Hi, we keep losing welding-cell orders because we have no robot arm of our own to offer. Our customers are machine builders. They bolt an arm into their cell, wire it to our existing cabinet and sell the whole thing on. Please design a floor-standing six-axis robot arm for them. Count on 1,200 a year. It's a mid-priced product, so cost matters on every piece, but it mustn't feel cheap.

It carries 10 kg at the tool face, with the load's centre up to 200 mm in front of the face and 80 mm off its axis. It reaches 1.55 m from the vertical axis to the wrist centre, and turns half a turn each way, since stations stand all round it. I want at least 130°/s from each of the three big axes and 300°/s from the wrist's three, and it should return to a taught point within 0.1 mm. It lives in dust and splashes, so IP54. The tool face is ISO 9409-1-50. Customers also need ten power lines, 23 signal lines and air at 8 bar brought from the foot up to the elbow. Their floor plates have three M16 holes: one 280 mm in front of the vertical axis, two 210 mm behind it and 520 mm apart, those two with 35 mm guide sleeves. Keep the foot within 850 x 700 mm, sockets included, and the arm under 420 kg, so that a half-tonne hoist can set it.

The cabinet has six servo drives at 260 V, and 24 V for the rest. The arm must stay put when the power fails, and people must be able to free it after a stop. We're a foundry and machine shop. We can cut gears but not grind hardened teeth, so that goes outside, and our deburring drum takes nothing over 300 mm long.

---

**What each axis has to hold**

1. The tool's centre lies 285 mm in front of the wrist's tilt axis (85 to the face, plus 200) and 80 mm to the side. That is a lever of 296 mm, so axes 4 and 5 hold 10 x 9.81 x 0.296 = 29 N m. Axis 6 holds 10 x 9.81 x 0.08 = 8 N m.
2. I estimate 20 kg for forearm and wrist, 26 kg for the upper arm with its motors and 25 kg for the lower arm. Axis 3 then holds about 102 N m of tool and 98 N m of forearm, 200 in all. Axis 2 holds 56 kg at 0.705 m plus the lower arm, about 460 N m.

**Keeping the motors off the arm**

3. The links are 705 mm from shoulder to elbow, and 755 mm along and 135 mm up from there to the wrist. With the forearm raised to its limit, 60°, the wrist centre is 1,450 mm from the shoulder. The shoulder stands 100 mm forward, which gives 1,550.
4. Axis 3 could have its drive at the elbow. But its gear case is 344 mm across, and each kilogram there costs axis 2 another 6.9 N m. So both drives sit at the shoulder. The right one swings a 210 mm crank, and a rod parallel to the lower arm moves the upper arm's tail.
5. The three wrist motors weigh 9.2 kg. At the wrist they would add 68 N m to axis 3. I put them behind the elbow, where they balance a little of the forearm.
6. A balancing spring isn't needed, since axis 2 holds its load within its motor's rated torque.

**One gear train for three axes, but for one pair**

7. Axes 1 and 2 share two spur stages, 13 : 182 and 12 : 105, together 122.5 : 1. A motor of 5.5 N m gives 645 N m after losses, and runs at 3,060 rpm for 150°/s. Axis 3 has a shorter motor of 2.9 N m. When axes 2 and 3 turn the same way, that motor sees their sum, and at 122.5 : 1 its 4,500 rpm would allow only 220°/s of the 260 needed. So its first pair is 16 : 179, on the same centres. That makes 97.9 : 1 in all, and leaves 270 N m.
8. Bought precision reducers would have less play. Our own gears suit the shop and the price, and their play is the main weakness of this design (see the check).
9. The wrist ratios are 33.3, 58.3 and 48.6. On axes 5 and 6 the drives' current is limited to what the bevel gears bear.

| Axis | Needs, N m | Rated | Peak |
|---|---|---|---|
| 1 | acceleration only | 645 | 1,600 |
| 2 | 460 | 645 | 1,600 |
| 3 | 200 | 270 | 670 |
| 4 | 29 | 41 | 110 |
| 5 | 29 | 45 | 90 |
| 6 | 8 | 12 | 24 |

**Half a turn each way, with ten lines inside**

10. Axis 1's wheel is fixed to the base, and the frame turns round its hub on two taper roller bearings. Cables and air rise through the 52 mm bore and fill 30% of it. About a metre lies loose between a clip in the base and a bung in the frame, and takes the twist.
11. A fixed 20 mm stop pin and a 26 mm finger at 214 mm radius would meet 6° short of half a turn. So the pin tips 23° either way, and the axis stops at about 182°.

**Shoulder, rod and elbow**

12. The frame is ductile iron. It keeps the gear centres, expands like the bearings, and its weight is no load on axes 2 and 3. The housings of lower arm, upper arm and wrist are aluminium A356. Between foot and elbow the lower arm is 136 mm wide with 8 mm walls.
13. Arm and crank are each held to their shaft by eight M12 screws on a 76 mm circle. Drawn to 50 kN, they hold 8 x 50 x 0.15 x 38 = 2,280 N m by friction, over the 1,600 peak.
14. The rod's worst pull comes at the end of axis 3's range: 670 / (0.21 x cos 65°) = 7.5 kN. Its I section, 32 x 28 mm and bowed by 30, sees about 64 MPa, so it is ductile iron too. The upper arm's tail, on which it pulls, is aluminium and yields at about 170 MPa. With an 18 mm wall it would see an estimated 112, two thirds of it from sideways bending. The wall is 27 mm thick, for about 0.3 kg more. That brings the bending down to 0.49 and the rest to 0.67: 112 x (0.67 x 0.49 + 0.33 x 0.67) = 62 MPa.
15. Rubber buffers on the lower arm stop axis 2. A damper on the arm and one on the rod stop axis 3.

**A wrist that unplugs**

16. Two concentric shafts run through the forearm tube to axes 5 and 6. They end in spline sockets, so the wrist is a sealed, oil-filled unit that comes off at six M6 screws.

**Foot, supply and power failure**

17. The base has three feet, to match the floor plate. With both shoulder drives at peak (2,270 N m), a floor bolt sees about 2,270 / 0.46 = 4.9 kN from that alone, which is little for an M16 of class 8.8, drawn to some 80 kN.
18. Every motor has a 24 V brake that closes without power. Six buttons on the back of the base release the brakes singly, from a feed that stays on after a stop. In a power cut a 24 V battery of 1.2 Ah keeps that feed up. It is to come with the arm, with its charger, and go into the cabinet, but neither is in the model yet; even all six brakes, at 3 A, can draw on it for ten minutes. Held open, brakes 2 and 3 would let the arm fall, so the board behind the buttons opens them for 0.1 s at a time. They close 0.02 s later. With about 31 kg m² on axis 2, the outstretched arm then falls by up to 0.5 x 460 / 31 x 0.12² = 0.107 rad a pulse, and a brake of twice the load's torque takes as much again to stop it. That makes 0.21 rad, some 150 mm at the elbow. On axis 3, with about 18 kg m², it is 0.16 rad, some 170 mm at the tool. By itself the arm only sinks. If someone is caught under it, a hoist worked by hand first pulls up on it in a sling, and each pulse then lets it rise.
19. A board in the base reads the six resolvers, and goes on counting turns from a battery.
20. The user's power and signals share an 11 mm cable to outlets behind the elbow, beside an 8 mm air tube. The plugs have different sizes, so they can't be swapped.

**Making, at 1,200 a year**

- Base, frame, closure, covers, crank, rod, tilt body: ductile iron, sand cast and milled. They need draft and up to 3 mm on machined faces, and the hollow ones need cores.
- Arm housings, forearm tube, wrist housing: A356, cast and machined.
- Gears: 16MnCr5, turned, hobbed and hardened. The flanks are ground outside.
- Long drive shafts, stub shafts, pins, tool flange: 42CrMo4, turned.
- Flat plates and covers of sheet: laser-cut.
- Dampers, buffers, stop boot, bung: moulded rubber.
- Bought: motors with pinions, bevel gears, bearings, seals, connectors.
- Pieces over 300 mm are deburred by hand.

**Assembly and service**

1. Build frame, hub wheel and closure as a unit, and bolt it to the base with ten M12 screws from below.
2. Close the left shoulder train, but leave its hollow shaft open.
3. Lower the arm in and screw it to that shaft through the empty right case. Put the crank into the arm.
4. Close the right train. Draw up the crank's screws through the left shaft with a ball-ended bit, 13° off their axis. Fit the lids and the main motors.
5. Build the upper arm on the bench, and plug in the filled wrist last.
6. Hang the upper arm on its stub shafts, pin the rod, and fit the terminal box, cables and boards.
7. Fill with oil. Axis 1's two vent plugs go in once oil runs out there.

A main motor comes off at four M8 screws, with its pinion. On axes 2 and 3 the gear case is drained first. Its brake goes too, so on axes 2 and 3 the hoist first takes the weight, with the lower arm leaning forward: in a taut sling round the upper arm's barrel for axis 2's motor, and round the forearm tube for axis 3's. Only one of the two motors may be off at a time. The gear cases of axes 1 to 3 and that in the upper arm each have a filler and a drain.

**Check against the brief**

- 10 kg with its offset: met at standstill, by the table; the link masses are still to be weighed, and the motors' mean torque over a working cycle worked out.
- Reach: met, 1,550 mm, but only with axis 3 at its upper limit.
- Half a turn each way: met, ±180° before the stop.
- Big axes, 130°/s: met, singly at 150. When axes 2 and 3 turn the same way, the crank's motor allows 4,500 x 6 / 97.9 = 276°/s for their sum, over the 260 needed, and the controller keeps them to that.
- Wrist, 300°/s: met. With all three at 300 in the worst directions, motor 6 runs at about 3,900 rpm of its 4,500.
- Return within 0.1 mm: missed when a point is approached from both sides. Each last mesh has 0.04 mm of play. On axis 1 that makes 0.04 / 131 x 1,550 = 0.47 mm at the wrist centre. The last meshes of axes 4 and 5 can each add about 0.2 mm at the tool's centre (0.04 / 68 x 296 and 0.04 / 57 x 296) where weight doesn't bias them. From one side only: to be tested. Question to the buyer: may the cabinet always approach from one side? If not, springs must take the play out of the gears, at extra cost.
- IP54: to be tested.
- Tool face, floor holes, user lines: met. M6 holes on a 50 mm circle; floor holes 280 mm in front, 210 behind and 520 apart, two with 35 mm seats; ten power and 23 signal poles, and air fittings for 10 bar.
- Foot: met, 723 x 600 mm, about 740 long over the sockets, within 850 x 700.
- Mass: not shown. The 380 kg is an estimate, less than a tenth under the 420; it has to be summed from the model.
- Staying put: to be tested. Every motor has a brake, and that of axis 2 has to hold 460 / 122.5 = 3.8 N m, and that of axis 3 200 / 97.9 = 2 N m. The motors' data don't give the brakes' torque yet, so it must be specified.
- Being freed after a stop: not shown yet. Six buttons release the brakes; in a power cut they need the battery, which must still be added. To free someone under the arm, a hoist worked by hand is needed too. The short pulses of brakes 2 and 3, and how far the arm sinks in each, are to be tested, since without them the arm falls.
- Cabinet: its 260 V and 24 V suit the arm. Question to the buyer: has it a 24 V feed that outlasts a stop, an RS-485 link and room for the battery?
- Price: not costed; to be done before release.

Weak spots:

- The upper arm's tail sees an estimated 62 MPa at the rod's worst pull. Cast A356 bears only about 60 in endless alternation, so the stress range of a working cycle, notches included, must be worked out, and the tail thickened if need be. If it breaks, the forearm falls, so it must be tested for fatigue, and with a run into axis 3's dampers at full speed.
- The leads over the elbow have only about 8 mm to spare with the forearm fully raised. A run into the rod's damper lifts it some 6° more, so longer loops have to be laid out.
- The motor pinions overhang and bend away, so the first wheels' flanks are ground back by 0.03 mm and crowned. At peak torque their contact pressure is still an estimated 2,230 MPa, where case-hardened steel lasts at about 1,500. So they need wider teeth or a larger diameter, or axes 1 and 2 a peak of only 1,600 x (1,500 / 2,230)² = 720 N m.
- A run into axis 1's stop at full speed, outstretched with about 90 kg m², brings 0.5 x 90 x 2.62² = 310 J onto a bare 20 mm steel pin, which would bend. The stop needs a rubber buffer, not in the model yet, and then has to be tested.

**Before the release**

The arm's release waits for every change, sum and test named above, first of all those of the tail and the pulsed brakes, and for the buyer's answers on play and the cabinet. The model that follows has no springs against that play; if they are needed, their place and force have to be worked out for each last mesh.

design.py (build123d, millimetres) builds the pieces and their assembly, and ends with product, the parts list, where each made piece names the folder of its shop programs. Its other words: bodies: what moves as one, the first standing still; joins: how the copies of a body hold; joints: a tree, each at 0 in the pose drawn; stops: copies that meet at the end of a range; loops: pins that close a linkage; couples: gears, screws, belts and cables; followers: pushed along until they touch; cables: drawn only; order: each copy with the way it comes from, and how far; show: about six seconds of the product at work; stands: false if it is held, hung or bolted down; mounted: what a wall, door or bench holds; pushed: stays until it is moved on; bends: pressed aside as the other moves; yearly: how many are made in a year; spec: the ratings, loads, sizes and flows of such a product; drives: what moves each axis; tools: tool points with their payload; tolerances: datums, sizes and fits that matter, by piece. Part 1 of 6:

FILE: design.py
"""Six-axis industrial robot with a parallel rod: 1.55 m reach, 10 kg payload. It faces -x; its left side is -y."""
import math
from collections import defaultdict, namedtuple
from functools import cache

from build123d import *


# ---------------------------------------------------------------- links and pose
SHOULDER_X, SHOULDER_Z = -100, 615
ARM_L, CRANK_L = 705, 210
RISE, FOREARM_L, FLANGE_L = 135, 755, 85
LEAN, PITCH, BEND = 28, -4, 62  # lower arm back, forearm up, wrist down
ROD_Y = 32

# ---------------------------------------------------------------- shop standards
STOCK, CHUCKING = 3, 6  # left on cast faces that are machined, and where the jaws grip
DRAFT = math.tan(math.radians(1.1))
LEAD = 0.6  # lead-in of every seat and spigot
TIGHT, SNUG, SLIP = 0.03, 0.01, 0.04  # a press fit, a light one and a sliding fit, on the diameter
LIGHT_SEAT = 0.004  # k5, for a small bearing that is pushed home by hand
END_PLAY, FLOAT = 0.3, 1  # behind a bearing that floats, on a short shaft and on a long one
THREAD_PITCH = {3: 0.5, 4: 0.7, 5: 0.8, 6: 1, 8: 1.25, 10: 1.5, 12: 1.75, 16: 1.5, 20: 1.5}
CLEARANCE = {3: 3.4, 4: 4.5, 5: 5.5, 6: 6.6, 8: 9, 10: 11, 12: 13.5}
CAP_HEAD = {3: (5.5, 2.5), 4: (7, 3), 5: (8.5, 4), 6: (10, 5), 8: (13, 6), 10: (16, 8), 12: (18, 10)}  # across, key
BUTTON_HEAD = {3: (5.7, 1.65, 2), 4: (7.6, 2.2, 2.5), 5: (9.5, 2.75, 3), 6: (10.5, 3.3, 4), 10: (17.5, 5.5, 6)}  # across, high, key
DRILL_POINT, TWIST_DRILL_POINT = math.tan(math.radians(20)), math.tan(math.radians(31))  # height over radius of a 140 and a 118 degree point

# ---------------------------------------------------------------- bearings and seals (bore, outside, width)
HUB_BEARING, SHOULDER_BEARING, END_BEARING, ELBOW_BEARING = (130, 180, 32), (100, 140, 25), (70, 100, 20), (40, 68, 19)
LAY_BEARING, CRANK_BEARING, ROD_BEARING = (20, 47, 15.25), (100, 125, 13), (20, 42, 25)
SMALL_BEARING, MINI_BEARING, SHAFT_BEARING, INPUT_BEARING = (10, 26, 8), (8, 19, 6), (25, 37, 7), (25, 47, 12)
OUTER_BEARING, INNER_BEARING = (30, 47, 9), (12, 21, 5)
TILT_BEARING, SHANK_BEARING, FLANGE_BEARING = (50, 65, 7), (12, 28, 8), (30, 47, 9)
TWIST_NEEDLES, FLANGE_NEEDLES = (10, 14, 10, 1.5, 18), (14, 20, 12, 2, 19)  # with the needles' diameter and number
HUB_SEAL, SHOULDER_SEAL, NECK_SEAL, ELBOW_SEAL = (130, 160, 12), (100, 120, 8), (70, 90, 10), (40, 55, 7)
TUBE_SEAL, TILT_SEAL, FLANGE_SEAL = (90, 110, 12), (50, 60, 7), (36, 50, 7)
OUTER_SEAL, INNER_SEAL, INPUT_SEAL, TWIST_SEAL = (27, 37, 7), (12, 18, 3), (25, 37, 7), (10, 14, 3)
# The room that a taper bearing's cage needs behind its cup: diameter, depth
HUB_CAGE, SHOULDER_CAGE, END_CAGE, ELBOW_CAGE, LAY_CAGE = (168, 6), (131, 4), (90, 5), (60, 4), (41, 2)
# A shim preloads each pair of taper bearings, and one sets each bevel gear to its mounting distance; they are picked in steps of 0.05 about these sizes
SHIM, THIN_SHIM, THICK_SHIM = 1, 0.5, 1.5
SHIMS = {"Lay shim": (LAY_CAGE[0], LAY_BEARING[1], SHIM), "End shim": (END_CAGE[0], 100, SHIM), "Elbow shim": (28, 40, SHIM), "Forearm shim": (70, 90, SHIM), "Wrist shim": (41, 47, SHIM),
         "Trunnion shim": (60, 65, THIN_SHIM), "Cross shim": (10, 16, THIN_SHIM), "Twist pinion shim": (8, 11, THICK_SHIM), "Flange pinion shim": (12, 18, THIN_SHIM)}

# ---------------------------------------------------------------- gears (module, teeth, profile shift)
Gear = namedtuple("Gear", "module teeth shift")
# The flanks are ground after hardening, to ISO 1328 grade 5 and true to the ground seats within 0.01. Both seats of a mesh are bored in one set-up,
# and the lay shafts are picked by tooth thickness, in steps of 0.01, for the centres as measured
BACKLASH = 0.02  # off each tooth
MOTOR_PINION, FIRST_WHEEL = Gear(1, 13, 0.4), Gear(1, 182, -0.4)
CRANK_PINION, CRANK_WHEEL = Gear(1, 16, 0.4), Gear(1, 179, -0.4)  # the first pair of axis 3, on the same centres: its motor sees the speeds of axes 2 and 3 together
FIRST_TAPER, FIRST_CROWN = 0.03, 0.008  # the overhung motor pinions bend away under load, so each flank of the first wheel is ground back toward the motor, and crowned
LAY_PINION, FINAL_WHEEL = Gear(2.5, 12, 0.4), Gear(2.5, 105, -0.4)
SMALL_PINION, ROLL_FIRST, DRIVE_WHEEL = Gear(1, 14, 0.3), Gear(1, 48, -0.3), Gear(1, 136, -0.3)
TILT_PINION, TILT_WHEEL, TWIST_GEAR = Gear(1, 38, 0), Gear(1, 114, 0), Gear(1, 76, 0)
Bevel = namedtuple("Bevel", "module pinion wheel face")
TILT_BEVEL, TWIST_BEVEL, FLANGE_BEVEL = Bevel(1.25, 20, 40, 7), Bevel(1, 15, 30, 5), Bevel(1.25, 14, 35, 7)
Spline = namedtuple("Spline", "d module teeth")  # DIN 5480, centred on its flanks
OUTER_SPLINE, INNER_SPLINE, SPLINE_PLAY = Spline(25, 1.25, 18), Spline(8, 0.8, 8), 0.01

# ---------------------------------------------------------------- main gear train: z out along the output axis, x toward the motor
LAY_X = (LAY_PINION.teeth + FINAL_WHEEL.teeth) * FINAL_WHEEL.module / 2
MOTOR_X = LAY_X + (MOTOR_PINION.teeth + FIRST_WHEEL.teeth) * FIRST_WHEEL.module / 2
SHOULDER_SLANT, SWING_SLANT, SWING_Z = 66, -48, 118  # where the trains of axes 2 and 3 and of axis 1 lie
SHAFT_END, CASE_FACE, SEAL_Z, CUP_BOSS_Z = 82, 86, 87, 121
CUP_Z = SEAL_Z + SHOULDER_SEAL[2] + SHOULDER_CAGE[1]
FINAL_Z, WEB_Z, FIRST_Z, FIRST_HUB_Z = (124, 156), (135, 145), (158, 173), (157, 179)
LAY_FOOT, LAY_SEAT, END_CONE_Z = 104, 12, 188
SHAFT_BORE, SHAFT_NECK, OUTPUT_PCD, OUTPUT_SCREWS = 52, 84, 76, 8
OUTPUT_SPIGOT, OUTPUT_DOWEL = (58, 3), (10, 40)  # they centre and clock the arm and the crank on their shafts
SPLIT, MOTOR_FACE, LID_FACE = 153, 205, 222
CASE_R, CASE_TAIL_R, CASE_RIM = 172, 86, 26
COVER_FLAT, COVER_ROOM, COVER_SEAT, COVER_PCR, DOME_FLAT_R = 187, 177, 177, 156, 104
CENTRE_LID_D, CENTRE_LID_T, PLUG_R, PLUG_ANGLE, PLUG_FACE = 160, 6, 120, 101, 220
EYE_AT, EYE_Y, CASE_SEAM = (52, 766), (128, 146), 137  # the seam is where the cores meet

# ---------------------------------------------------------------- stops, each about 2 degrees past the end of its axis' range
STOP_R, STOP_PIN_D, STOP_PIVOT_Z, STOP_PIN_TOP, STOP_TILT = 214, 20, 112, 213, 23  # axis 1: a pin on the base that tips either way, so that the axis keeps its whole turn
STOP_BOSS_R, STOP_BOSS_Z, STOP_BOOT_TOP, STOP_DOWEL = 32, 146, 178, (10, 60)
FINGER_W, FINGER_T, FINGER_FOOT, FINGER_SEAT, FINGER_SCREW_Y = 26, 20, 184, 222, 32  # the finger under the frame, which meets it
# Axis 2: a buffer of 90 Shore A on each side of the arm, bonded over a cast horn. The two take a run at full speed, 130 J, in 9 of their 24 mm
BUFFER_R, BUFFER_ANGLE, BUFFER_HALF, HORN_HALF, BUFFER_PLAY = 150, 11, 18, 9, 0.03  # angles forward from the arm, and to each side of that
BUFFER_SECTION = [(126, 72), (172, 72), (171, 109), (158, 109), (126.5, 92)]  # r, y
HORN_ROWS = [(60, 129, 167), (88, 130, 166), (104, 158, 165.5)]  # y, r from, r to
STOP_LUG_Y, FRONT_STOP, REAR_STOP = 78, 141, -109  # the frame's lugs, which meet them; their faces' angles, forward from upright
# Axis 3, upward: a damper of 90 Shore A on the rod's nose meets the back of the lower arm, and takes a run at full speed, 90 J, in 4 degrees
SADDLE_Z, SADDLE_H, SADDLE_OUT, SADDLE_FACE, SADDLE_SCREW_X = 628, 44, 73, 26, -9

# ---------------------------------------------------------------- harness clips
CLIP_D, CLIP_W, CLIP_T, CLIP_LINER, CLIP_SCREW_X = 25, 15, 1, 1.8, 22
CLIP_RISE, CLIP_LEGS = CLIP_D / 2 + CLIP_LINER + CLIP_T, 2 * CLIP_T + 0.2

# ---------------------------------------------------------------- motors
MAIN_FLANGE, MAIN_PCD, MAIN_PILOT, MAIN_BODY, MAIN_FLANGE_T = 115, 130, 95, 104, 13
MAIN_BOX_Z, MAIN_L, MAIN_LID_T = 130, 158, 7
CRANK_MOTOR_LESS = 32  # the motor of axis 3 has a shorter stack and a smaller brake
MAIN_BOX_PLAN = [(-21, -46, 10, 0), (79, -46, 10, 80), (79, 46, 10, 0), (-21, 46, 10, 64)]  # flat sides and bowed ends
MAIN_BOX_ROOM = [(0, 0, 43), (50, 0, 43)]
MAIN_LID_SCREWS = [(-23, 47), (-23, -47), (46, 49), (46, -49), (99, 0)]
MAIN_GLANDS = [(80, 15), (80, -15)]
SWING_MOTOR_RISE, SWING_MOTOR_TURN = 33, 20
SMALL_FLANGE, SMALL_PCD, SMALL_PILOT, SMALL_FLANGE_T, SMALL_L = 70, 80, 50, 9, 175
SMALL_TAIL_PCD = 56
O_RINGS, O_RING_GROOVE = {"Main motor": (100, 2), "Wrist motor": (54, 2)}, (2.7, 1.5)  # bore, cord; width, depth in the motor's flange

# ---------------------------------------------------------------- base
BASE_NOSE, BASE_BELLY = (-68, 0, 196), (20, 0, 240)  # x, y, radius
BASE_FRONT, BASE_L, BASE_W, BASE_WALL = -308, 723, 600, 13
BASE_REAR, BASE_BOX_Y, BASE_SKIRT = BASE_FRONT + BASE_L, 232, 5
DECK_Z, BOX_Z, BOX_SLOPE, BOX_FOOT_X, BOX_TOP_X = 130, 180, 17, 218, 280
NECK_R, NECK_Z, HUB_SEAT_Z, HUB_BOSS_Z, HUB_PCD = 92, 178, 172, 147, 98
FLOOR_BOLTS, LUG_Z = [(-280, 0), (210, 260), (210, -260)], 50
SHEET_T, BOX_LID_X, BOX_LID = 3, 322, (66, 360)
PANEL, PANEL_Z, PANEL_T = (116, 340), 92, 5
EARTH_AT, EARTH_SEAT = (-24, -142), -11  # the earth screw, behind the panel

# ---------------------------------------------------------------- frame
CLOSURE_Z, CLOSURE_T, BAND_Z, SWING_TOP, SWING_ROOM, SWING_RIM = 236, 10, 290, 304, 296, 16
CLOSURE_NECK_R, CLOSURE_FOOT, HUB_CUP_Z = 104, 181, 202
HUB_SEAL_Z = HUB_CUP_Z - HUB_CAGE[1] - HUB_SEAL[2]
NECK_SEAL_Z, HUB_TOP, BUNG_D, BUNG_Z = SWING_Z + END_CONE_Z + END_BEARING[2] + END_CAGE[1], 343, 76, (346, 356)
POCKET_Y, POCKET_FLOOR, POCKET_LIP, PEDESTAL_TOP = 80, 306, 392, 545
CRANK_ROOM = 5  # behind the pocket's lip, round the way of the crank's eye

# ---------------------------------------------------------------- lower arm: z along it, x to the rear
ARM_ROWS = [(-100, -138, 100, 74), (70, -143, 100, 72), (200, -134, 20, 68), (560, -86, 28, 68), (690, -30, 28, 42)]  # z, front, back, half width
ARM_RIDGE, ARM_WALL, ARM_GAP, ARM_WINDOW_Z = 12, 8, 58, 88
ARM_ARCH_Z, ARM_ARCH_R = 212, 40  # the top of the opening in its back, through which the crank swings
ARM_ARCH_BEAD = [(0, 200, 60), (60, 104, 0), (90, 104, 0), (40, 290, 0), (16, 290, 0)]  # x, z, radius: the wall is thicker round that arch
HEAD_R, HEAD_WAIST_R, HEAD_Y = 36, 33, 54  # the leads bend round the waist, at three diameters or more
CRANK_BEARING_Y, CRANK_FACE, EYE_R, EYE_W, FORK_W = 65, 44, 28, 20, 46
LOWER_FORK, UPPER_FORK = 112, 40  # the depths of the rod's forks; the lower one clears the crank until the rod's damper is used up
DAMPER_Z, DAMPER_H, DAMPER_OUT, DAMPER_EAR, DAMPER_SCREW_X, SLEEVE_D = 506, 36, 46, 8, 17, 10
ROD_BOW, ROD_KNEES, ROD_NOSE = 30, (152, 242, 456, 554), 46
ROD_DEEP, ROD_WIDE, ROD_FLANGE, ROD_WEB = 32, 28, 8, 13  # an I section

# ---------------------------------------------------------------- upper arm: origin on the elbow axis, x to the rear
CHEEK_Y, CHEEK_T, CHEEK_TOE, LEDGE_Z = 101, 13, 6, 62  # the cheeks' outer faces at the elbow axis; they close in toward the front by this angle
ELBOW_BOSS_R, ELBOW_INNER, ELBOW_OUTER = 47, 58, 115
TAIL_Y, TAIL_BENDS, TAIL_END, TAIL_TOP = 94, (50, 125), (208, 7, 40), 48  # the right cheek runs on as the tail, and steps in to this y
TAIL_FLANGE_Y, TAIL_DECK, TAIL_EYE_R = 62, (152, 29), 32  # the deck's front and underside
TAIL_T, TAIL_FLANGE_Z, TAIL_COVE, TAIL_ROOT = 27, -2, 10, (-124, -43)  # the wall, the flange's underside, the cove under the deck, and the ends of the root under the gear case
ELBOW_CUP_Y, STUB_PILOT, STUB_FOOT, CAP_D = 72, 28, 34, 72
ELBOW_SEAL_Y = ELBOW_CUP_Y - ELBOW_CAGE[1] - ELBOW_SEAL[2]
NOSE_X, BARREL_R, PLATE_X, PLATE_T, PAD_Y = -230, 78, -35, 20, 92
FRONT_CUP_X, REAR_CUP_X, GEAR_ROOM_X, GEAR_ROOM_R = -195, -128, -106, 72
ROLL_X, TILT_X, TWIST_X, ROLL_FIRST_X = (-104, -90), (-78, -69), (-62, -53), (-48, -38)  # the planes of the wheels
DRIVE_CENTRES = (SMALL_PINION.teeth + DRIVE_WHEEL.teeth) * DRIVE_WHEEL.module / 2
ROLL_MOTOR_UP = DRIVE_CENTRES - (SMALL_PINION.teeth + ROLL_FIRST.teeth) * ROLL_FIRST.module / 2
SIDE_MOTOR_DOWN, SIDE_MOTOR_Y, SIDE_MOTOR_TURN = 21, 72, 25
MOTOR_END_X = PLATE_X + PLATE_T + SMALL_L
HOOD_X, LEG_REAR, HOOD_EDGE = (147, 231), 223, 12  # the terminal box: a hood over the motors' tails, and a shallower leg on the left
BOX_WALL, BOX_FLOOR, BOX_PLATE_T = 5, 6, 4
TUBE_FRONT_D, TUBE_REAR_D, TUBE_BORE, TUBE_FLANGE_D, TUBE_FLANGE_T, TUBE_PCD, ROLL_PCD = 95, 116, 50, 122, 10, 108, 60
RACE_BORE = 80  # of the steel ring on which the tube's seal runs

# ---------------------------------------------------------------- wrist: origin at its centre, x to the rear
WRIST_L, WRIST_HALF, WRIST_SPIGOT, WRIST_GAP = 171, 64, 70, 34.5
CROSS_X, CROSS_BORE, CARRIER_L = (TILT_PINION.teeth + TILT_WHEEL.teeth) * TILT_WHEEL.module / 2, 54, 26
CARRIER_GRIP = 0.08  # on the diameter; it holds the steel carriers against the bevel gears' thrust when the aluminium is warm
LEFT_FACE, LEFT_COVER_T, LEFT_R, SEAL_LAND = 67, 13, 74, 6
RIGHT_FACE, RIGHT_COVER_T, RIGHT_R = 68, 4, 52
GEAR_FLOOR, LEFT_CARRIER, RIGHT_CARRIER = 52, 52, 44  # the floor of both gear rooms, and the outer faces of the cross carriers
TILT_SEAL_Y, TILT_BEARING_Y, TILT_TEETH_Y, TWIST_TEETH_Y = 36.5, 44, (54, 64), (57, 64.5)
INPUT_NEEDLES_X, INPUT_BEARING_X, SEAL_COVER_X, SEAL_COVER_T, SEAL_COVER_D, SEAL_COVER_PCD = 96, 108, 124, 8, 66, 57
INPUT_CLIP_X, MINI_BEARING_X = INPUT_BEARING_X + INPUT_BEARING[2], 122
# The wrist plugs into the forearm: each input pinion ends in a spline, and each long shaft in a socket for it
SPLINE_X, OUTER_SOCKET, INNER_SOCKET, SOCKET_END = (133, 147), (135, 150), (137, 149), 154
WAVE_SPRING, WAVE_FITTED = (40.5, 46.5, 0.5), 1.5  # bore, outside, strip; it keeps the input bearing against its shim
DRUM_R, DRUM_HALF, SNOUT_R, SNOUT_L, FLANGE_BEARING_Z = 40, 32, 31.5, 72, 42
# Tool flange to ISO 9409-1-50: 63 h8, a 31.5 H7 recess, six M6 and one 6 H7 hole on a circle of 50.
FLANGE_D, FLANGE_RECESS, FLANGE_PCD, FLANGE_T = 63, 31.5, 50, 12


# ================================================================ drawing aids
def polar(r, angle, about=(0, 0)):
    return (about[0] + r * math.cos(math.radians(angle)), about[1] + r * math.sin(math.radians(angle)))


def ring(d, count, first=0, about=(0, 0)):
    return [polar(d / 2, first + 360 * k / count, about) for k in range(count)]


def both(points):
    """The points and their mirror images in y."""
    return [(x, side * y) for x, y in points for side in (1, -1)]


def joined(arcs):
    """A face from arcs (start, middle, end, and so on) or sharp corners (point,), with straight lines between them."""
    edges = []
    for arc, following in zip(arcs, arcs[1:] + arcs[:1]):
        edges += [Edge.make_three_point_arc(*arc[k:k + 3]) for k in range(0, len(arc) - 1, 2)]
        edges += [Edge.make_line(arc[-1], following[0])] if (Vector(arc[-1]) - Vector(following[0])).length > 1e-6 else []
    return Face(Wire(edges))


def hull(circles, grow=0):
    """The outline that a belt takes round circles (x, y, r), listed anticlockwise; a negative radius presses in from outside."""
    normals = [math.degrees(math.atan2(v - y, u - x) - math.acos((r - s) / math.hypot(u - x, v - y))) for (x, y, r), (u, v, s) in zip(circles, circles[1:] + circles[:1])]
    spans = [(a, (b - a) % 360 - 360 * (c[2] < 0)) for a, b, c in zip(normals[-1:] + normals, normals, circles)]
    return joined([tuple(polar(r + grow, a + f * span, (x, y)) for f in (0, 0.5, 1)) for (x, y, r), (a, span) in zip(circles, spans)])


def bowed(corners, grow=0):
    """An outline round corners (x, y, r, bow), listed anticlockwise; bow is the radius of the side that follows, or 0 for a straight one."""
    sides = []
    for (x, y, r, bow), (u, v, s, _) in zip(corners, corners[1:] + corners[:1]):
        d, way = math.hypot(u - x, v - y), math.degrees(math.atan2(v - y, u - x))
        if bow:
            p, q = polar(bow - r, way + math.degrees(math.acos(((bow - r) ** 2 + d ** 2 - (bow - s) ** 2) / (2 * d * (bow - r)))), (x, y))
            sides.append(((p, q), bow, math.degrees(math.atan2(y - q, x - p)), math.degrees(math.atan2(v - q, u - p))))
        else:
            sides.append((None, 0, *[way - math.degrees(math.acos((r - s) / d))] * 2))
    arcs = [arc for (x, y, r, _), before, side in zip(corners, sides[-1:] + sides, sides) for arc in (((x, y), r, before[3], side[2]), side) if arc[1]]
    return joined([tuple(polar(r + grow, a + f * ((b - a) % 360), centre) for f in (0, 0.5, 1)) for centre, r, a, b in arcs])


def rounded(corners):
    """A polygon through corners (x, y, radius)."""
    arcs = []
    for before, (x, y, r), after in zip(corners[-1:] + corners, corners, corners[1:] + corners[:1]):
        p = Vector(x, y)
        a, b = (Vector(*before[:2]) - p).normalized(), (Vector(*after[:2]) - p).normalized()
        half = math.acos(a.dot(b)) / 2
        arcs.append((p + a * (r / math.tan(half)), p + (a + b).normalized() * (r / math.sin(half) - r), p + b * (r / math.tan(half))) if r else (p,))
    return joined(arcs)


def oblong(x0, x1, y0, y1, r):
    return rounded([(x0, y0, r), (x1, y0, r), (x1, y1, r), (x0, y1, r)])


def barrelled(x0, x1, y0, y1, r, parting=0):
    """An oblong with draft to both sides of a parting line along y."""
    a, b = DRAFT * (parting - x0), DRAFT * (x1 - parting)
    return rounded([(x0, y0 + a, r), (parting, y0, 0), (x1, y0 + b, r), (x1, y1 - b, r), (parting, y1, 0), (x0, y1 - a, r)])


def disc(r, x=0, y=0):
    return Face(Wire.make_circle(r, Plane((x, y, 0))))


def wall_boss(at, outward, r):
    """A boss that widens into the wall that lies in the direction outward."""
    return hull([(*at, r), (*polar(12, outward, at), r + 6)])


def stack(*sections, on=Plane.XY, ruled=True):
    """A loft through sections (height, face) over a plane."""
    return Solid.make_loft([(on.offset(z) * face).outer_wire() for z, face in sections], ruled)


def prism(face, z0, z1, on=Plane.XY, edge=0):
    """An extrusion between two heights over a plane; edge rounds its far end."""
    solid = Solid.extrude(on.offset(z0) * face, on.z_dir * (z1 - z0))
    return solid.fillet(edge, solid.faces().sort_by(Axis(on.origin, on.z_dir * (z1 - z0)))[-1].edges()) if edge else solid


def parted(outline, z0, z1, on=Plane.XY, edge=0):
    """An extrusion with draft away from the plane it stands on; outline(grow) gives its section, and edge rounds its far end."""
    solid = stack(*[(z, outline(-DRAFT * abs(z))) for z in ((z0, 0, z1) if z0 * z1 < 0 else (z0, z1))], on=on)
    return solid.fillet(edge, solid.faces().sort_by(Axis(on.origin, on.z_dir * (z1 - z0)))[-1].edges()) if edge else solid


def spun(corners, on=Plane.XY):
    """A body of revolution about a plane's normal, from corners (r, z) or (r, z, radius)."""
    return on * Solid.revolve(Plane.XZ * rounded([(*c, 0)[:3] for c in corners]), 360, Axis.Z)


def stepped(z0, outside, bore=(), lead=LEAD):
    """The half section of a turned piece from steps (diameter or gear, up to z), with its outer corners chamfered."""
    tips = [tip_d(d) / 2 for d, _ in outside if isinstance(d, Gear)]
    outside = [(tip_d(d) if isinstance(d, Gear) else d, z) for d, z in outside]

    def side(steps):
        starts = [z0] + [z for _, z in steps]
        return [p for (d, z), start in zip(steps, starts) for p in ((d / 2, start), (d / 2, z))]
    corners, section = side(outside) + side(bore or [(0, outside[-1][1])])[::-1], []
    for a, p, b in zip(corners[-1:] + corners, corners, corners[1:] + corners[:1]):
        convex = (p[0] - a[0]) * (b[1] - p[1]) - (p[1] - a[1]) * (b[0] - p[0]) > 0
        size = min(lead, 0.4 * math.dist(a, p), 0.4 * math.dist(p, b))
        section += [tuple(u + (v - u) * size / math.dist(p, q) for u, v in zip(p, q)) for q in (a, b)] if convex and p[0] and p[0] not in tips and size > 0.25 else [p]
    return section


def journal(bearing):
    """The diameter of a bearing's seat on its shaft, m5."""
    return bearing[0] + (0.02 if bearing[0] > 30 else 0.012 if bearing[0] > 12 else 0.01)


def tight_seat(bearing):
    """The bore for an outer ring that must stay tight, in aluminium that warms or under a load that turns: P7, and N7 for a light ball bearing."""
    return bearing[1] - (TIGHT if bearing[2] > 10 else SNUG)


def tip_d(gear):
    return gear.module * (gear.teeth + 2 + 2 * gear.shift)


def tooth_half(module, teeth, shift, r):
    """Half the angle of a 20 degree involute tooth at radius r, in radians."""
    pressure = math.radians(20)
    here = math.acos(min(module * teeth / 2 * math.cos(pressure) / r, 1))
    return (math.pi / 2 + 2 * shift * math.tan(pressure) - BACKLASH / module) / teeth + math.tan(pressure) - pressure - math.tan(here) + here


@cache
def toothed(gear):
    """The outline of a spur gear, with a tooth on +x."""
    tip = tip_d(gear) / 2
    depths = (2.25, 1.8, 1.3, 0.65, 0) if gear.teeth < 40 else (2.25, 1.1, 0)  # a pinion's flank has two arcs
    flank = [(r, math.degrees(tooth_half(*gear, r))) for r in (tip - depth * gear.module for depth in depths)]
    return joined([tuple(polar(r, 360 * k / gear.teeth + side * a) for r, a in flank[::-side]) for k in range(gear.teeth) for side in (-1, 1)])


def cut_teeth(gear, z0, z1):
    """Gives the blank that is being built its teeth."""
    rim = Wire.make_circle(tip_d(gear) / 2 - 2.25 * gear.module - 0.1)
    add(prism(Face(Wire.make_circle(tip_d(gear)), [rim]), z0, z1), mode=Mode.SUBTRACT)
    add(prism(Face(toothed(gear).outer_wire(), [rim]), z0, z1), clean=False)


def splined(spline, play=0):
    """The outline of a spline, with a tooth on +x."""
    d, module, teeth = spline
    middle = d / 2 - 0.55 * module
    flank = [(r, math.degrees((math.pi * middle / teeth / 2 + play - 0.45 * (r - middle)) / r)) for r in (d / 2 - 1.1 * module, d / 2)]
    return rounded([(*polar(r, 360 * k / teeth + side * a), 0) for k in range(teeth) for side in (-1, 1) for r, a in flank[::-side]])


def meshed(gear, turn, mate, toward):
    """The angle at which mate engages gear, when gear stands at turn and mate lies in the direction toward."""
    return toward + 180 + (180 + (toward - turn) * gear.teeth) / mate.teeth


# ================================================================ machined features
# Each stands on a plane whose normal points out of the metal. steps are (diameter, depth); above is how far over the plane the tool clears.
Cut = namedtuple("Cut", "name kind plane points steps above pitch", defaults=[None])


def face_at(on, z, up=1):
    """The plane at height z over another, and the sign that y takes on it when it looks the other way."""
    return Plane(on.origin + on.z_dir * z, on.x_dir, on.z_dir * up), up


def feature(name, kind, face, points, steps, above, pitch=None):
    return Cut(name, kind, face[0], [(x, y * face[1]) for x, y in points], steps, above, pitch)


def faced(name, face, outline, above=STOCK + 1):
    return Cut(name, "face", face[0], outline if face[1] > 0 else outline.mirror(Plane.XZ), [], above)


def bored(name, face, points, *steps, above=0):
    """Steps (diameter, depth); a step marked "H7" is a seat, with a lead-in."""
    return feature(name, "bore", face, points, steps, above)


def drilled(name, face, points, d, depth, sink=0, above=0):
    """Through holes; sink is the diameter of the counterbore or spot face that ends on the plane."""
    return feature(name, "drill", face, points, [(sink, 0)] * bool(sink) + [(d, depth)], above)


def tapped(name, face, points, size, depth, through=False, sink=0, above=0, pitch=None):
    pitch = pitch or THREAD_PITCH[size]
    core = [] if through else [(round(size - pitch + 0.001, 1), depth + 2 * pitch)]
    return feature(name, "tap through" if through else "tap", face, points, [(sink, 0)] * bool(sink) + [(size, depth)] + core, above, pitch)


def reamed(name, face, points, d, depth, through=False, sink=0, above=0):
    return feature(name, "ream through" if through else "ream", face, points, [(sink, 0)] * bool(sink) + [(d, depth)] + [(d - 0.2, depth + 1)] * (not through), above)


def cutter(cut):
    """The solids that a feature takes away."""
    if cut.kind == "face":
        return [prism(cut.points, 0, cut.above, cut.plane)]
    if cut.kind == "slot":
        return [prism(cut.points, 0, -cut.steps[0][1], cut.plane)]
    if cut.kind == "groove":
        (d, width), = cut.steps
        return [prism(disc(d / 2), 0, width, cut.plane)]
    if cut.kind == "spigot":
        (d, depth), = cut.steps
        return [spun([(d / 2 - LEAD, 0), (d / 2, -LEAD), (d / 2, -depth), (d / 2 + 10, -depth), (d / 2 + 10, 0)], cut.plane)]
    top, outline = cut.above, [(0, cut.above)]
    for d, depth, *seat in cut.steps:
        top = min(top, 0) if seat else top
        outline += [(d / 2 + LEAD, cut.above)] * bool(seat and len(outline) == 1 and cut.above)
        outline += [(d / 2 + LEAD, top), (d / 2, top - LEAD), (d / 2, -depth)] if seat else [(d / 2, top), (d / 2, -depth)]
        top = -depth
    point = TWIST_DRILL_POINT if "blind" in cut.kind else DRILL_POINT if cut.kind in ("tap", "ream") else 0
    tool = spun(outline + [(0, top - point * outline[-1][0])])
    return [tool.moved(cut.plane.location * Pos(x, y)) for x, y in cut.points]


def machine(cuts):
    """Cuts the features from the piece that is being built."""
    add([tool for cut in cuts for tool in cutter(cut)], mode=Mode.SUBTRACT, clean=False)


def places(frame, cuts, name):
    """Where the fasteners of a named feature sit, heads up."""
    return [frame * cut.plane.location * Pos(x, y) for cut in cuts if cut.name == name for x, y in cut.points]


CENTRE = [(0, 0)]
LEFT, RIGHT = Plane.XZ, Plane((0, 0, 0), (1, 0, 0), (0, 1, 0))  # planes that look to each side; y is z on the left and -z on the right
SIDES = {1: LEFT, -1: RIGHT}
ALONG = Plane((0, 0, RISE), (0, 0, -1), (1, 0, 0))  # in the upper arm: z is its x, x points down from the forearm axis


def sideways(points, side):
    """Points (x, z) on the left (1) or the right (-1) plane."""
    return [(x, side * z) for x, z in points]


def clip_plane(centre, normal, toward_screw):
    """The face that a harness clip lies on, from the middle of its loop."""
    return Plane(Vector(centre) - Vector(normal) * CLIP_RISE, toward_screw, normal)


def clip_hole(plane, depth, through=False):
    return tapped("clip screws", face_at(plane, 0), [(CLIP_SCREW_X, 0)], 6, depth, through)


# ================================================================ base
BASE_CORNERS = [(BASE_REAR - 20, side * (BASE_BOX_Y - 20), 20) for side in (-1, 1)]
BOX_LEAN = math.tan(math.radians(BOX_SLOPE))
PANEL_PLANE = Plane((BASE_REAR - BOX_LEAN * (PANEL_Z - BASE_SKIRT), 0, PANEL_Z), (BOX_LEAN, 0, -1), (1, 0, BOX_LEAN))
PANEL_SCREWS = both([(x, y) for x in (-PANEL[0] / 2 + 8, PANEL[0] / 2 - 8) for y in (55, PANEL[1] / 2 - 8)])
BOX_LID_SCREWS = both([(0, BOX_LID[1] / 2 - 10)])
DECK_HOLES, DECK_PAD_Z = both([(160, 160), (-50, 172)]), DECK_Z + 4
STOP_PIVOT = Plane((-STOP_R, 0, STOP_PIVOT_Z), (0, 0, 1), (-1, 0, 0))
BASE_CLIPS = [clip_plane((215, 40 + side * 32, 58), (0, 0, -1), (0, -side, 0)) for side in (1, -1)]  # under the deck: for the arm's leads, and for the main motors'
BOTTOM_Z = 12  # the bottom plate lies inside the skirt
BOTTOM_BOSSES = [(polar(r - 27, side * outward, (x, y)), side * outward) for (x, y, r), outward in ((BASE_NOSE, 148), (BASE_BELLY, 95), ((BASE_REAR - 60, 0, BASE_BOX_Y), 90)) for side in (1, -1)]
BOTTOM_SCREWS = [at for at, _ in BOTTOM_BOSSES]


def base_plan(z, grow=0):
    """The base's outline at a height: its sides lean in, and its back more."""
    rise = z - BASE_SKIRT
    nose, belly = ((x, y, r - 0.06 * rise) for x, y, r in (BASE_NOSE, BASE_BELLY))
    return hull([nose, belly, *[(x - BOX_LEAN * rise, y - math.copysign(0.1 * rise, y), r) for x, y, r in BASE_CORNERS], belly], grow)


def base_block(inset, z0, edge):
    """The base's body, or with an inset the room in it."""
    with BuildPart() as block:
        add(stack((z0, base_plan(z0, -inset)), (BOX_Z + 9, base_plan(BOX_Z + 9, -inset))))
        deck, top, shift = DECK_Z - inset, BOX_Z - inset, inset / 3
        add(prism(rounded([(-400, deck, 0), (BOX_FOOT_X + shift, deck, 20), (BOX_TOP_X + shift, top, 10), (500, top, 0), (500, 300, 0), (-400, 300, 0)]), -400, 400, LEFT), mode=Mode.SUBTRACT)
        if edge:
            fillet([e for e in block.edges() if e.bounding_box().min.Z > deck - 1 and abs(e.center().Y) + 999 * (e.center().X < 0 or e.center().X > BOX_TOP_X + 40) > 100], edge)
    return block.part


@cache
def base_outside():
    with BuildPart() as body:
        add(base_block(0, BASE_SKIRT, 7))
        add(spun([(0, 120), (205, 120), (205, DECK_Z - 1), (156, DECK_Z + 4, 10), (144, 146, 5), (NECK_R + 3, 150, 10), (NECK_R, BOX_Z + STOCK + 1, 2), (0, BOX_Z + STOCK + 1)]))
        for y in (-104, 104):  # ribs from the neck to the rear box
            add(stack((DECK_Z - 2, oblong(70, BOX_FOOT_X + 30, y - 15, y + 15, 8)), (DECK_Z + 13, oblong(76, BOX_FOOT_X + 28, y - 8, y + 8, 6))))
        add([stack((DECK_Z - 2, disc(18, *at)), (DECK_PAD_Z, disc(15, *at))) for at in DECK_HOLES])
        add(stack((DECK_Z - 2, disc(STOP_BOSS_R + 1.5, -STOP_R)), (STOP_BOSS_Z, disc(STOP_BOSS_R, -STOP_R))))
        add(stack((DECK_Z - 1, oblong(4, 62, -158, -80, 10)), (DECK_Z + 23, oblong(12, 54, -138, -82, 8))))  # pad for the calibration gauge
        add([stack((DECK_Z - 1, oblong(-166, -80, -6, 6, 4)), (DECK_Z + 23, oblong(-140, -82, -3.5, 3.5, 3))).rotate(Axis.Z, angle) for angle in (-25, 25)])  # ribs on the neck
        # the front foot, with a gusset on each side of its bolt
        add(stack((BASE_SKIRT + 0.5, rounded([(BASE_FRONT, -40, 10), (-226, -92, 3), (-226, 92, 3), (BASE_FRONT, 40, 10)])),
                  (LUG_Z + STOCK, rounded([(BASE_FRONT + 2, -38, 10), (-226, -90, 3), (-226, 90, 3), (BASE_FRONT + 2, 38, 10)])),
                  (104, rounded([(-260, -42, 10), (-218, -86, 3), (-218, 86, 3), (-260, 42, 10)]))))
        add(stack((LUG_Z + STOCK - 0.5, oblong(-330, -260, -25, 25, 12)), (135, oblong(-330, -254, -31, 31, 12))), mode=Mode.SUBTRACT)
        for side in (1, -1):  # the rear feet, each at the end of a wedge
            x, y = FLOOR_BOLTS[1]
            wedge = lambda tip, out, back, r: rounded([(tip, side * 205, 2), (back, side * 200, 2), (back, side * out, r), (x - 30, side * out, 30), (tip, side * (out - 69), 2)])
            add(stack((BASE_SKIRT + 0.5, wedge(0, BASE_W / 2, x + 36, 28)), (LUG_Z + STOCK, wedge(1, BASE_W / 2 - 2, x + 34, 28))))
            gusset = stack((20, rounded([(side * 215, 30, 0), (side * 233, 30, 0), (side * 232, 76, 2), (side * 215, 78, 0)])),
                           (x - 30, rounded([(side * 212, 30, 0), (side * 293, 30, 0), (side * 292, LUG_Z + 5, 2), (side * 212, 118, 0)])), on=Plane.YZ)
            add(split(gusset, Plane((x - 31, 0, LUG_Z), z_dir=(-1, 0, -0.05)), mode=Mode.PRIVATE))
        add([stack((-STOCK, disc(26, x, y)), (BASE_SKIRT + 2, disc(26.5, x, y))) for x, y in FLOOR_BOLTS])
        add(prism(oblong(-BOX_LID[0] / 2, BOX_LID[0] / 2, -BOX_LID[1] / 2, BOX_LID[1] / 2, 8), -5, STOCK + 1, Plane((BOX_LID_X, 0, BOX_Z))))
        add(prism(oblong(-PANEL[0] / 2, PANEL[0] / 2, -PANEL[1] / 2, PANEL[1] / 2, 8), -5, STOCK + 1, PANEL_PLANE))
    return body.part


@cache
def base_room():
    """The hollow under the deck, less ribs and bosses, with the openings of the rear box."""
    with BuildPart() as room:
        add(base_block(BASE_WALL, BASE_SKIRT - 0.5, 0))
        add(spun([(0, 110), (125, 110), (120, 128, 6), (78, 140, 6), (72, HUB_BOSS_Z - STOCK), (SHAFT_BORE / 2 + 7, HUB_BOSS_Z - STOCK), (SHAFT_BORE / 2 + 5, 205), (0, 205)]))
        rib = rounded([(78, 150, 0), (78, 118, 0), (120, 84, 30), (280, 70, 0), (280, 150, 0)])
        add([prism(rib, -5, 5, Plane.XZ.rotated((0, 0, angle))) for angle in (51, 115, 170, -170, -115, -51)], mode=Mode.SUBTRACT)
        add([stack((BOTTOM_Z - STOCK, disc(8, *at)), (BOTTOM_Z + 5, disc(8.3, *at))) for at in BOTTOM_SCREWS], mode=Mode.SUBTRACT)
        for at, way in BOTTOM_BOSSES:  # each runs out into the wall that feeds it
            rows = ((BOTTOM_Z + 3, at), (BOTTOM_Z + 20, at), (BOTTOM_Z + 50, polar(25, way, at)))
            add(stack(*[(z, hull([(*nose, 9), (*polar(16, way, nose), 9.5)])) for z, nose in rows]), mode=Mode.SUBTRACT)
        add(prism(oblong(-PANEL[0] / 2, PANEL[0] / 2, -PANEL[1] / 2, PANEL[1] / 2, 8), -15, 0, PANEL_PLANE), mode=Mode.SUBTRACT)
        add(prism(oblong(-22, 22, -BOX_LID[1] / 2 + 24, BOX_LID[1] / 2 - 24, 10), -30, 20, Plane((BOX_LID_X - 3, 0, BOX_Z))))
        add(prism(oblong(-PANEL[0] / 2 + 17, PANEL[0] / 2 - 17, -PANEL[1] / 2 + 17, PANEL[1] / 2 - 17, 10), -30, 20, PANEL_PLANE))
        add(prism(wall_boss(EARTH_AT, -90, 11), EARTH_SEAT - 16, EARTH_SEAT - 3, PANEL_PLANE), mode=Mode.SUBTRACT)
        add(prism(disc(8, *EARTH_AT), EARTH_SEAT - 3, EARTH_SEAT + 2, PANEL_PLANE), mode=Mode.SUBTRACT)
        add(stack((STOP_PIVOT_Z - 30, oblong(-270, 26 - STOP_R, -24, 24, 10)), (DECK_Z, oblong(-270, 34 - STOP_R, -36, 36, 14))), mode=Mode.SUBTRACT)
        x, y, z = (BASE_CLIPS[0].origin + BASE_CLIPS[1].origin) / 2
        add(stack((z, oblong(x - 10, x + 10, y - 26, y + 26, 8)), (DECK_Z, oblong(x - 12, x + 12, y - 28, y + 28, 9))), mode=Mode.SUBTRACT)
    return room.part


def stop_pocket():
    """The stop pin tips in it until it lies against one flank."""
    r, tilt = STOP_PIN_D / 2, math.radians(STOP_TILT)
    half = lambda z: r / math.cos(tilt) + (z - STOP_PIVOT_Z) * math.tan(tilt)
    rows = [(STOP_PIVOT_Z - 19, r + 1, half(STOP_PIVOT_Z + 10)), (STOP_PIVOT_Z + 12, r + 1.7, half(STOP_PIVOT_Z + 12)), (STOP_BOSS_Z + 1, r + 2.2, half(STOP_BOSS_Z + 1))]
    return stack(*[(z, oblong(-STOP_R - x, x - STOP_R, -y, y, 7)) for z, x, y in rows])


@cache
def base_casting():
    return base_outside() - [base_room(), stop_pocket()]


BASE_CUTS = [
    bored("feet", face_at(Plane.XY, 0, -1), FLOOR_BOLTS, (58, 0), above=STOCK + 1),
    # Two of the three M16 floor bolts have 35 H8 seats for guide sleeves
    bored("guide sleeve seats", face_at(Plane.XY, 0, -1), FLOOR_BOLTS[1:], (35, 20, "H7")),
    bored("floor bolt faces", face_at(Plane.XY, LUG_Z), FLOOR_BOLTS, (36, 0), above=12),
    bored("hub screw face", face_at(Plane.XY, HUB_BOSS_Z, -1), CENTRE, (HUB_PCD + 26, 0), above=STOCK + 1),
    bored("hub seat", face_at(Plane.XY, NECK_Z), CENTRE, (2 * NECK_R + 10, 0), (journal(HUB_BEARING) + SLIP, NECK_Z - HUB_SEAT_Z, "H7"), above=2 * STOCK + 1),
    drilled("hub screws", face_at(Plane.XY, HUB_BOSS_Z, -1), ring(HUB_PCD, 10), CLEARANCE[12], HUB_SEAT_Z - HUB_BOSS_Z),
    tapped("bottom screws", face_at(Plane.XY, BOTTOM_Z, -1), BOTTOM_SCREWS, 6, 12, sink=22, above=STOCK + 1),
    faced("box lid face", face_at(Plane((BOX_LID_X, 0, 0)), BOX_Z + 1), oblong(-70, 70, -220, 220, 35)),
    tapped("box lid screws", face_at(Plane((BOX_LID_X, 0, 0)), BOX_Z + 1), BOX_LID_SCREWS, 6, BASE_WALL + 2, through=True),
    faced("panel face", face_at(PANEL_PLANE, 1), oblong(-95, 95, -215, 215, 35)),
    tapped("panel screws", face_at(PANEL_PLANE, 1), PANEL_SCREWS, 6, 17, through=True),
    tapped("earth screw", face_at(PANEL_PLANE, EARTH_SEAT), [EARTH_AT], 6, 16, through=True, sink=18, above=STOCK),
]

BASE_JIG = [
    tapped("stop and switch holes", face_at(Plane.XY, DECK_PAD_Z), DECK_HOLES, 8, DECK_PAD_Z - DECK_Z + BASE_WALL + 1, through=True),
    drilled("floor bolts", face_at(Plane.XY, -STOCK, -1), FLOOR_BOLTS, 18.5, LUG_Z + 2 * STOCK),
    feature("stop pivot", "ream blind", face_at(STOP_PIVOT, 46), CENTRE, [(STOP_DOWEL[0], 46 + 23)], 0),
    *[clip_hole(plane, 14) for plane in BASE_CLIPS],
]


def make_base():
    with BuildPart() as part:
        add(base_casting())
        machine(BASE_JIG + BASE_CUTS)
    return part.part


STOP_PIN_SECTION = stepped(STOP_PIVOT_Z - 12, [(STOP_PIN_D, STOP_PIN_TOP)], lead=1.5)
STOP_PIN_CUTS = [drilled("pivot hole", face_at(Plane.YZ, STOP_PIN_D / 2), [(0, STOP_PIVOT_Z)], STOP_DOWEL[0] + 0.1, STOP_PIN_D)]


def make_stop_pin():
    with BuildPart() as part:
        add(spun(STOP_PIN_SECTION))
        machine(STOP_PIN_CUTS)
    return part.part


BOOT_STEPS, BOOT_WALL, BOOT_GRIP = 4, 2.5, 1


def make_stop_boot():
    """It closes the pocket, and stands the pin up again."""
    rise, inward = (STOP_BOOT_TOP - STOP_BOSS_Z) / BOOT_STEPS, (STOP_BOSS_R - STOP_PIN_D / 2 - BOOT_WALL) / BOOT_STEPS
    steps = [(STOP_BOSS_R - k * inward, STOP_BOSS_Z + k * rise) for k in range(BOOT_STEPS)]
    outside = [corner for r, z in steps for corner in ((r, z), (r - 1, z + rise, 2))]
    inside = [corner for r, z in steps for corner in ((r - BOOT_WALL - 1, max(z - BOOT_WALL, STOP_BOSS_Z)), (r - BOOT_WALL - 2, z + rise - BOOT_WALL))]
    lip = (STOP_PIN_D - BOOT_GRIP) / 2
    with BuildPart() as part:
        add(spun([*outside, (lip, STOP_BOOT_TOP), (lip, STOP_BOOT_TOP - BOOT_WALL), *inside[::-1]]))
    return part.part


# ================================================================ frame
SWING = Plane((0, 0, SWING_Z), (*polar(1, SWING_SLANT), 0), (0, 0, 1))
SLANT_WAY = (math.cos(math.radians(SHOULDER_SLANT)), 0, -math.sin(math.radians(SHOULDER_SLANT)))
TRAINS = {side: Plane((SHOULDER_X, 0, SHOULDER_Z), SLANT_WAY, (0, -side, 0)) for side in SIDES}
SWING_LAY, SWING_MOTOR = polar(LAY_X, SWING_SLANT), polar(MOTOR_X, SWING_SLANT)
SWING_PAD = Plane((*SWING_MOTOR, SWING_Z + MOTOR_FACE + SWING_MOTOR_RISE), (*polar(1, SWING_MOTOR_TURN), 0), (0, 0, 1))
SWING_PLAN = [(-22, 0, 150), (-112, -117, 40), (-45, -198, -40), (*SWING_LAY, 113), (*SWING_MOTOR, 74), (*SWING_LAY, 113), (0, 0, 158), (-112, 117, 40)]
SWING_BOUNDS = oblong(-215, 285, -300, 205, 45)
CASE_PLAN = [(0, 0, CASE_R), (MOTOR_X, 0, CASE_TAIL_R)]
COVER_SCREWS = [(-COVER_PCR, 0), *both([polar(COVER_PCR, 79), polar(COVER_PCR, 113), polar(COVER_PCR, 147), (125, 120), (220, 85)]), (MOTOR_X + 73, 0)]
COVER_DOWELS = both([polar(COVER_PCR, 105)])
MAIN_SCREWS = ring(MAIN_PCD, 4, 45)
RIM_POINTS = [(round(p.X), round(p.Y)) for p in hull(SWING_PLAN, -SWING_RIM / 2).outer_wire().positions([k / 48 for k in range(48)])]
CLOSURE_SCREWS, CLOSURE_DOWELS = RIM_POINTS[::2], RIM_POINTS[1::24]
SWING_PLUG, SWING_PLUG_Y = (-127, 346), 144  # x, z: axis 1 is filled through the right leg
# Air would stand under both upper bearings of axis 1. A way leads out from over each, and its plug goes in once oil runs out there
HUB_VENT, LAY_VENT = Plane((74, 0, NECK_SEAL_Z - 2), z_dir=(1, 0, 0)), Plane((*SWING_LAY, SWING_Z + MOTOR_FACE))
VENT_PLUG, VENT_WAY = (10, 8), 4
LUG_HOLES, LUGS_Z = [(-37, -178), (-25, -178), (-22, 166), (2, 166)], (250, 274)
LUG_FACE, LUG_MARKS = 186, [(x, sum(LUGS_Z) / 2) for x in (-35, -17)]
RIM_MARKS, RIM_MARK_Y, POCKET_DIMPLE, LIP_ROUND = (44, 50), 130, (-50, 500), 5  # two marks of axis 2's zero on the left gear case, in degrees forward; x, z in the pocket's right wall
FINGER_SCREWS = both([(STOP_R, FINGER_SCREW_Y)])
EAR_PLAN = [(128, 0, 52), (STOP_R, -FINGER_SCREW_Y, 16), (STOP_R, FINGER_SCREW_Y, 16)]
FRAME_CLIP = clip_plane((-10, -40, 440), (1, 0, 0), (0, -1, 0))
BUFFER_WAY = [(123, 70), (175, 70), (175, 112), (157, 112), (123, 93.5)]


def from_upright(r, angle):
    """A point (x, z) of the frame, so many degrees forward about axis 2."""
    return polar(r, 90 + angle, (SHOULDER_X, SHOULDER_Z))


def sector(section, start, end, side=1):
    """A section (r, y) on one side, swept about y between two angles that count forward from upright."""
    face = Plane.YZ * rounded([(-side * y, r, 0) for r, y in section])
    return Solid.revolve(face, end - start, Axis((0, 0, 0), (0, -1, 0))).rotate(Axis.Y, -start)


def pedestal(z, grow=0):
    """The section of the frame's trunk, which leans forward under the gear cases."""
    f = (z - BAND_Z) / (PEDESTAL_TOP - BAND_Z)
    x, y, r = -112 - 124 * f, 117 - 9 * f, 40 - 22 * f
    return hull([(-22 - 98 * f, 0, 150), (x, -y, r), (22, -y + 8 * (1 - f), r), (22, y - 8 * (1 - f), r), (x, y, r)], grow)


def frame_pocket():
    """The room between the gear cases in which the arm and the crank swing."""
    with BuildPart() as pocket:
        vee = lambda top: rounded([(-POCKET_Y, POCKET_LIP, 18), (POCKET_Y, POCKET_LIP, 18), (top, 560, 0), (-top, 560, 0)])
        add(stack((-290, vee(150)), (-150, vee(92)), (200, vee(92)), on=Plane.YZ))
        add(prism(oblong(-POCKET_Y + 1, POCKET_Y - 1, POCKET_FLOOR, 430, 18), -300, 190, Plane.YZ)
            & prism(rounded([(-146, POCKET_FLOOR - 5, 0), (180, POCKET_FLOOR - 5, 0), (180, 420, 0), (-194, 420, 0)]), -100, 100, LEFT))
    return pocket.part


@cache
def frame_outside():
    with BuildPart() as body:
        add(stack((BAND_Z, pedestal(BAND_Z)), (PEDESTAL_TOP, pedestal(PEDESTAL_TOP))))
        add(frame_pocket(), mode=Mode.SUBTRACT)
        fillet(body.edges().filter_by_position(Axis.Z, POCKET_LIP - 1, POCKET_LIP + 1).sort_by(Axis.X)[0], LIP_ROUND)  # the blend runs on up both legs
        eye_way = ROD_Y + EYE_W / 2 + CRANK_ROOM
        add(prism(disc(CRANK_L + EYE_R + CRANK_ROOM, SHOULDER_X, SHOULDER_Z), -eye_way, eye_way, LEFT), mode=Mode.SUBTRACT)
        add(stack((CLOSURE_Z - STOCK, hull(SWING_PLAN)), (BAND_Z, hull(SWING_PLAN)), (SWING_TOP - 4, hull(SWING_PLAN, -3)), (SWING_TOP, hull(SWING_PLAN, -10))))
        add(spun([(0, SWING_ROOM), (70, SWING_ROOM), (58, BUNG_Z[1], 8), (0, BUNG_Z[1])]))
        add(prism(disc(36, *SWING_LAY), SWING_ROOM, SWING_Z + MOTOR_FACE, edge=6))
        add(stack((-22, disc(13)), (0, disc(11)), on=HUB_VENT))
        add(prism(hull(EAR_PLAN[1:], -3), CLOSURE_Z - STOCK, CLOSURE_Z + 5))
        add(stack((CLOSURE_Z + 4, hull(EAR_PLAN)), (CLOSURE_Z + 34, hull(EAR_PLAN, -1)), (SWING_TOP - 2, hull([(124, 0, 46), (158, -22, 12), (158, 22, 12)]))))  # outrigger over the stop finger
        add(prism(oblong(8, 56, -11, 11, 6), -14, 0, FRAME_CLIP))
        add(stack((SWING_ROOM - SWING_PAD.origin.Z, oblong(-56, 56, -56, 56, 30)), (-24, oblong(-59, 59, -59, 59, 14)), (STOCK, oblong(-59, 59, -59, 59, 14)), on=SWING_PAD))
        for side, train in TRAINS.items():
            add(parted(lambda grow: hull(CASE_PLAN, grow + 0.3), SPLIT + STOCK - CASE_SEAM, 114 - CASE_SEAM, train.offset(CASE_SEAM), edge=10))
            add(spun([(0, CASE_FACE - 1), (80, CASE_FACE - 1, 6), (125, 94, 150), (CASE_R - 5, 119), (CASE_R - 5, 130), (0, 130)], train))
            x, z = EYE_AT  # lifting eye; the frame stands on its flat top while the foot is milled
            eye = rounded([(u, side * v, r) for u, v, r in [(SHOULDER_X - 50, SHOULDER_Z + CASE_R - 12, 0), (SHOULDER_X - 12, z + 22, 40), (x + 22, z + 22, 22), (x + 18, SHOULDER_Z + 15, 0), (SHOULDER_X + 60, SHOULDER_Z + 60, 0)]])
            hole = rounded([(u, side * v, r) for u, v, r in [(x - 52, z + 9, 6), (x + 8, z + 9, 12), (x + 8, z - 52, 6)]])
            add(prism(eye, *EYE_Y, SIDES[side]) - prism(hole, 100, 170, SIDES[side]))
            # The buffer's way is cleared down to the front stop, a rib that runs out into the trunk
            add(sector(BUFFER_WAY, 90, FRONT_STOP, side).moved(Pos(SHOULDER_X, 0, SHOULDER_Z)), mode=Mode.SUBTRACT)
            for stop, inner, outer, back, tip in ((FRONT_STOP, 28, 32, 12, 18), (REAR_STOP, 28, 21, -20, -16)):
                lug = [(*from_upright(BUFFER_R + r, stop + angle), c) for r, angle, c in ((-inner, 0, 2), (outer, 0, 2), (outer, tip, 16), (-inner, back, 8))]
                add(prism(rounded([(u, side * v, r) for u, v, r in lug]), 122, STOP_LUG_Y, SIDES[side], edge=1.5))
            tail = lambda *ends: hull([(*sideways([from_upright(r, FRONT_STOP + 9)], side)[0], half) for r, half in ends])  # the front stop runs out toward the hub
            add(stack((STOP_LUG_Y + 1, tail((132, 7), (116, 2))), (96, tail((132, 15), (96, 8))), on=SIDES[side]))
        add(spun([(0, 80), (7, 80), (5, 90, 2), (0, 90)], RIGHT).moved(Pos(POCKET_DIMPLE[0], 0, POCKET_DIMPLE[1])), mode=Mode.SUBTRACT)
        add([prism(oblong(-44, 0, -LUG_FACE, -150, 5), *LUGS_Z), prism(oblong(-34, 14, 150, 174, 5), *LUGS_Z)])  # calibration lugs
    return body.part


def gear_room(side):
    """The oil room of a shoulder train, round its bearing bosses and deep into the leg."""
    train = TRAINS[side]
    with BuildPart() as room:
        add(prism(hull(CASE_PLAN, -CASE_RIM - 4), 98, 124, train) & prism(oblong(-135, 28, *sorted((side * 300, side * 520)), 20), 124, 99, SIDES[side], edge=5))
        add(stack((122, hull(CASE_PLAN, -CASE_RIM - 3)), (SPLIT + 30, hull(CASE_PLAN, -CASE_RIM + 1)), on=train))
        add(spun([(82, 124), (86, 98, 6), (112, 102, 40), (138, 117), (138, 124)], train))
        add(prism(disc(35, LAY_X), 95, LAY_FOOT + LAY_SEAT + 2, train), mode=Mode.SUBTRACT)
        add(spun([(0, 60), (50, 60), (50, SEAL_Z + 2), (56, SEAL_Z + 4), (56, CUP_Z + 2), (66, CUP_Z + 3), (66, 125), (0, 125)], train))
    return room.part


def swing_room():
    """The oil room of axis 1, which rises into the trunk's two legs."""
    with BuildPart() as room:
        add(stack((CLOSURE_Z - 30, hull(SWING_PLAN, -SWING_RIM + 0.5)), (SWING_ROOM - 4, hull(SWING_PLAN, -SWING_RIM - 1)), (SWING_ROOM, hull(SWING_PLAN, -SWING_RIM - 5))))
        for side in (1, -1):
            leg = lambda x0, x1, y: oblong(x0, x1, *sorted((side * (POCKET_Y + 18), side * y)), 9)
            add(stack((SWING_ROOM - 8, leg(-128, -22, 136)), (440, leg(-196, -165, 125))))
        add(spun([(0, 280), (46, 280), (46, 322), (34, 326), (34, 370), (0, 370)]))
        add(prism(disc(MAIN_PILOT / 2 - 1.5), -70, 25, SWING_PAD))
    return room.part


@cache
def frame_casting():
    return frame_outside() - [swing_room(), *map(gear_room, TRAINS)]


def case_cuts(train):
    split = face_at(train, SPLIT)
    return [
        faced("cover face", split, hull(CASE_PLAN, 1), above=STOCK + 1),
        bored("shaft seats", face_at(train, CUP_BOSS_Z), CENTRE, (160, 0), (SHOULDER_BEARING[1], CUP_BOSS_Z - CUP_Z, "H7"), (SHOULDER_CAGE[0], CUP_BOSS_Z - CUP_Z + SHOULDER_CAGE[1]),
              (SHOULDER_SEAL[1], CUP_BOSS_Z - SEAL_Z, "H7"), (108, 40), above=3),
        bored("lay shaft seat", face_at(train, LAY_FOOT + LAY_SEAT), [(LAY_X, 0)], (66, 0), (LAY_BEARING[1], LAY_SEAT, "H7"), (LAY_CAGE[0], LAY_SEAT + LAY_CAGE[1]), above=5),
        tapped("cover screws", split, COVER_SCREWS, 8, 18),
        reamed("cover dowels", split, COVER_DOWELS, 8, 12),
    ]


UNDER = face_at(Plane.XY, CLOSURE_Z, -1)
CEILING = face_at(Plane.XY, SWING_ROOM + 1, -1)
END_CUP_Z = END_CONE_Z + END_BEARING[2]
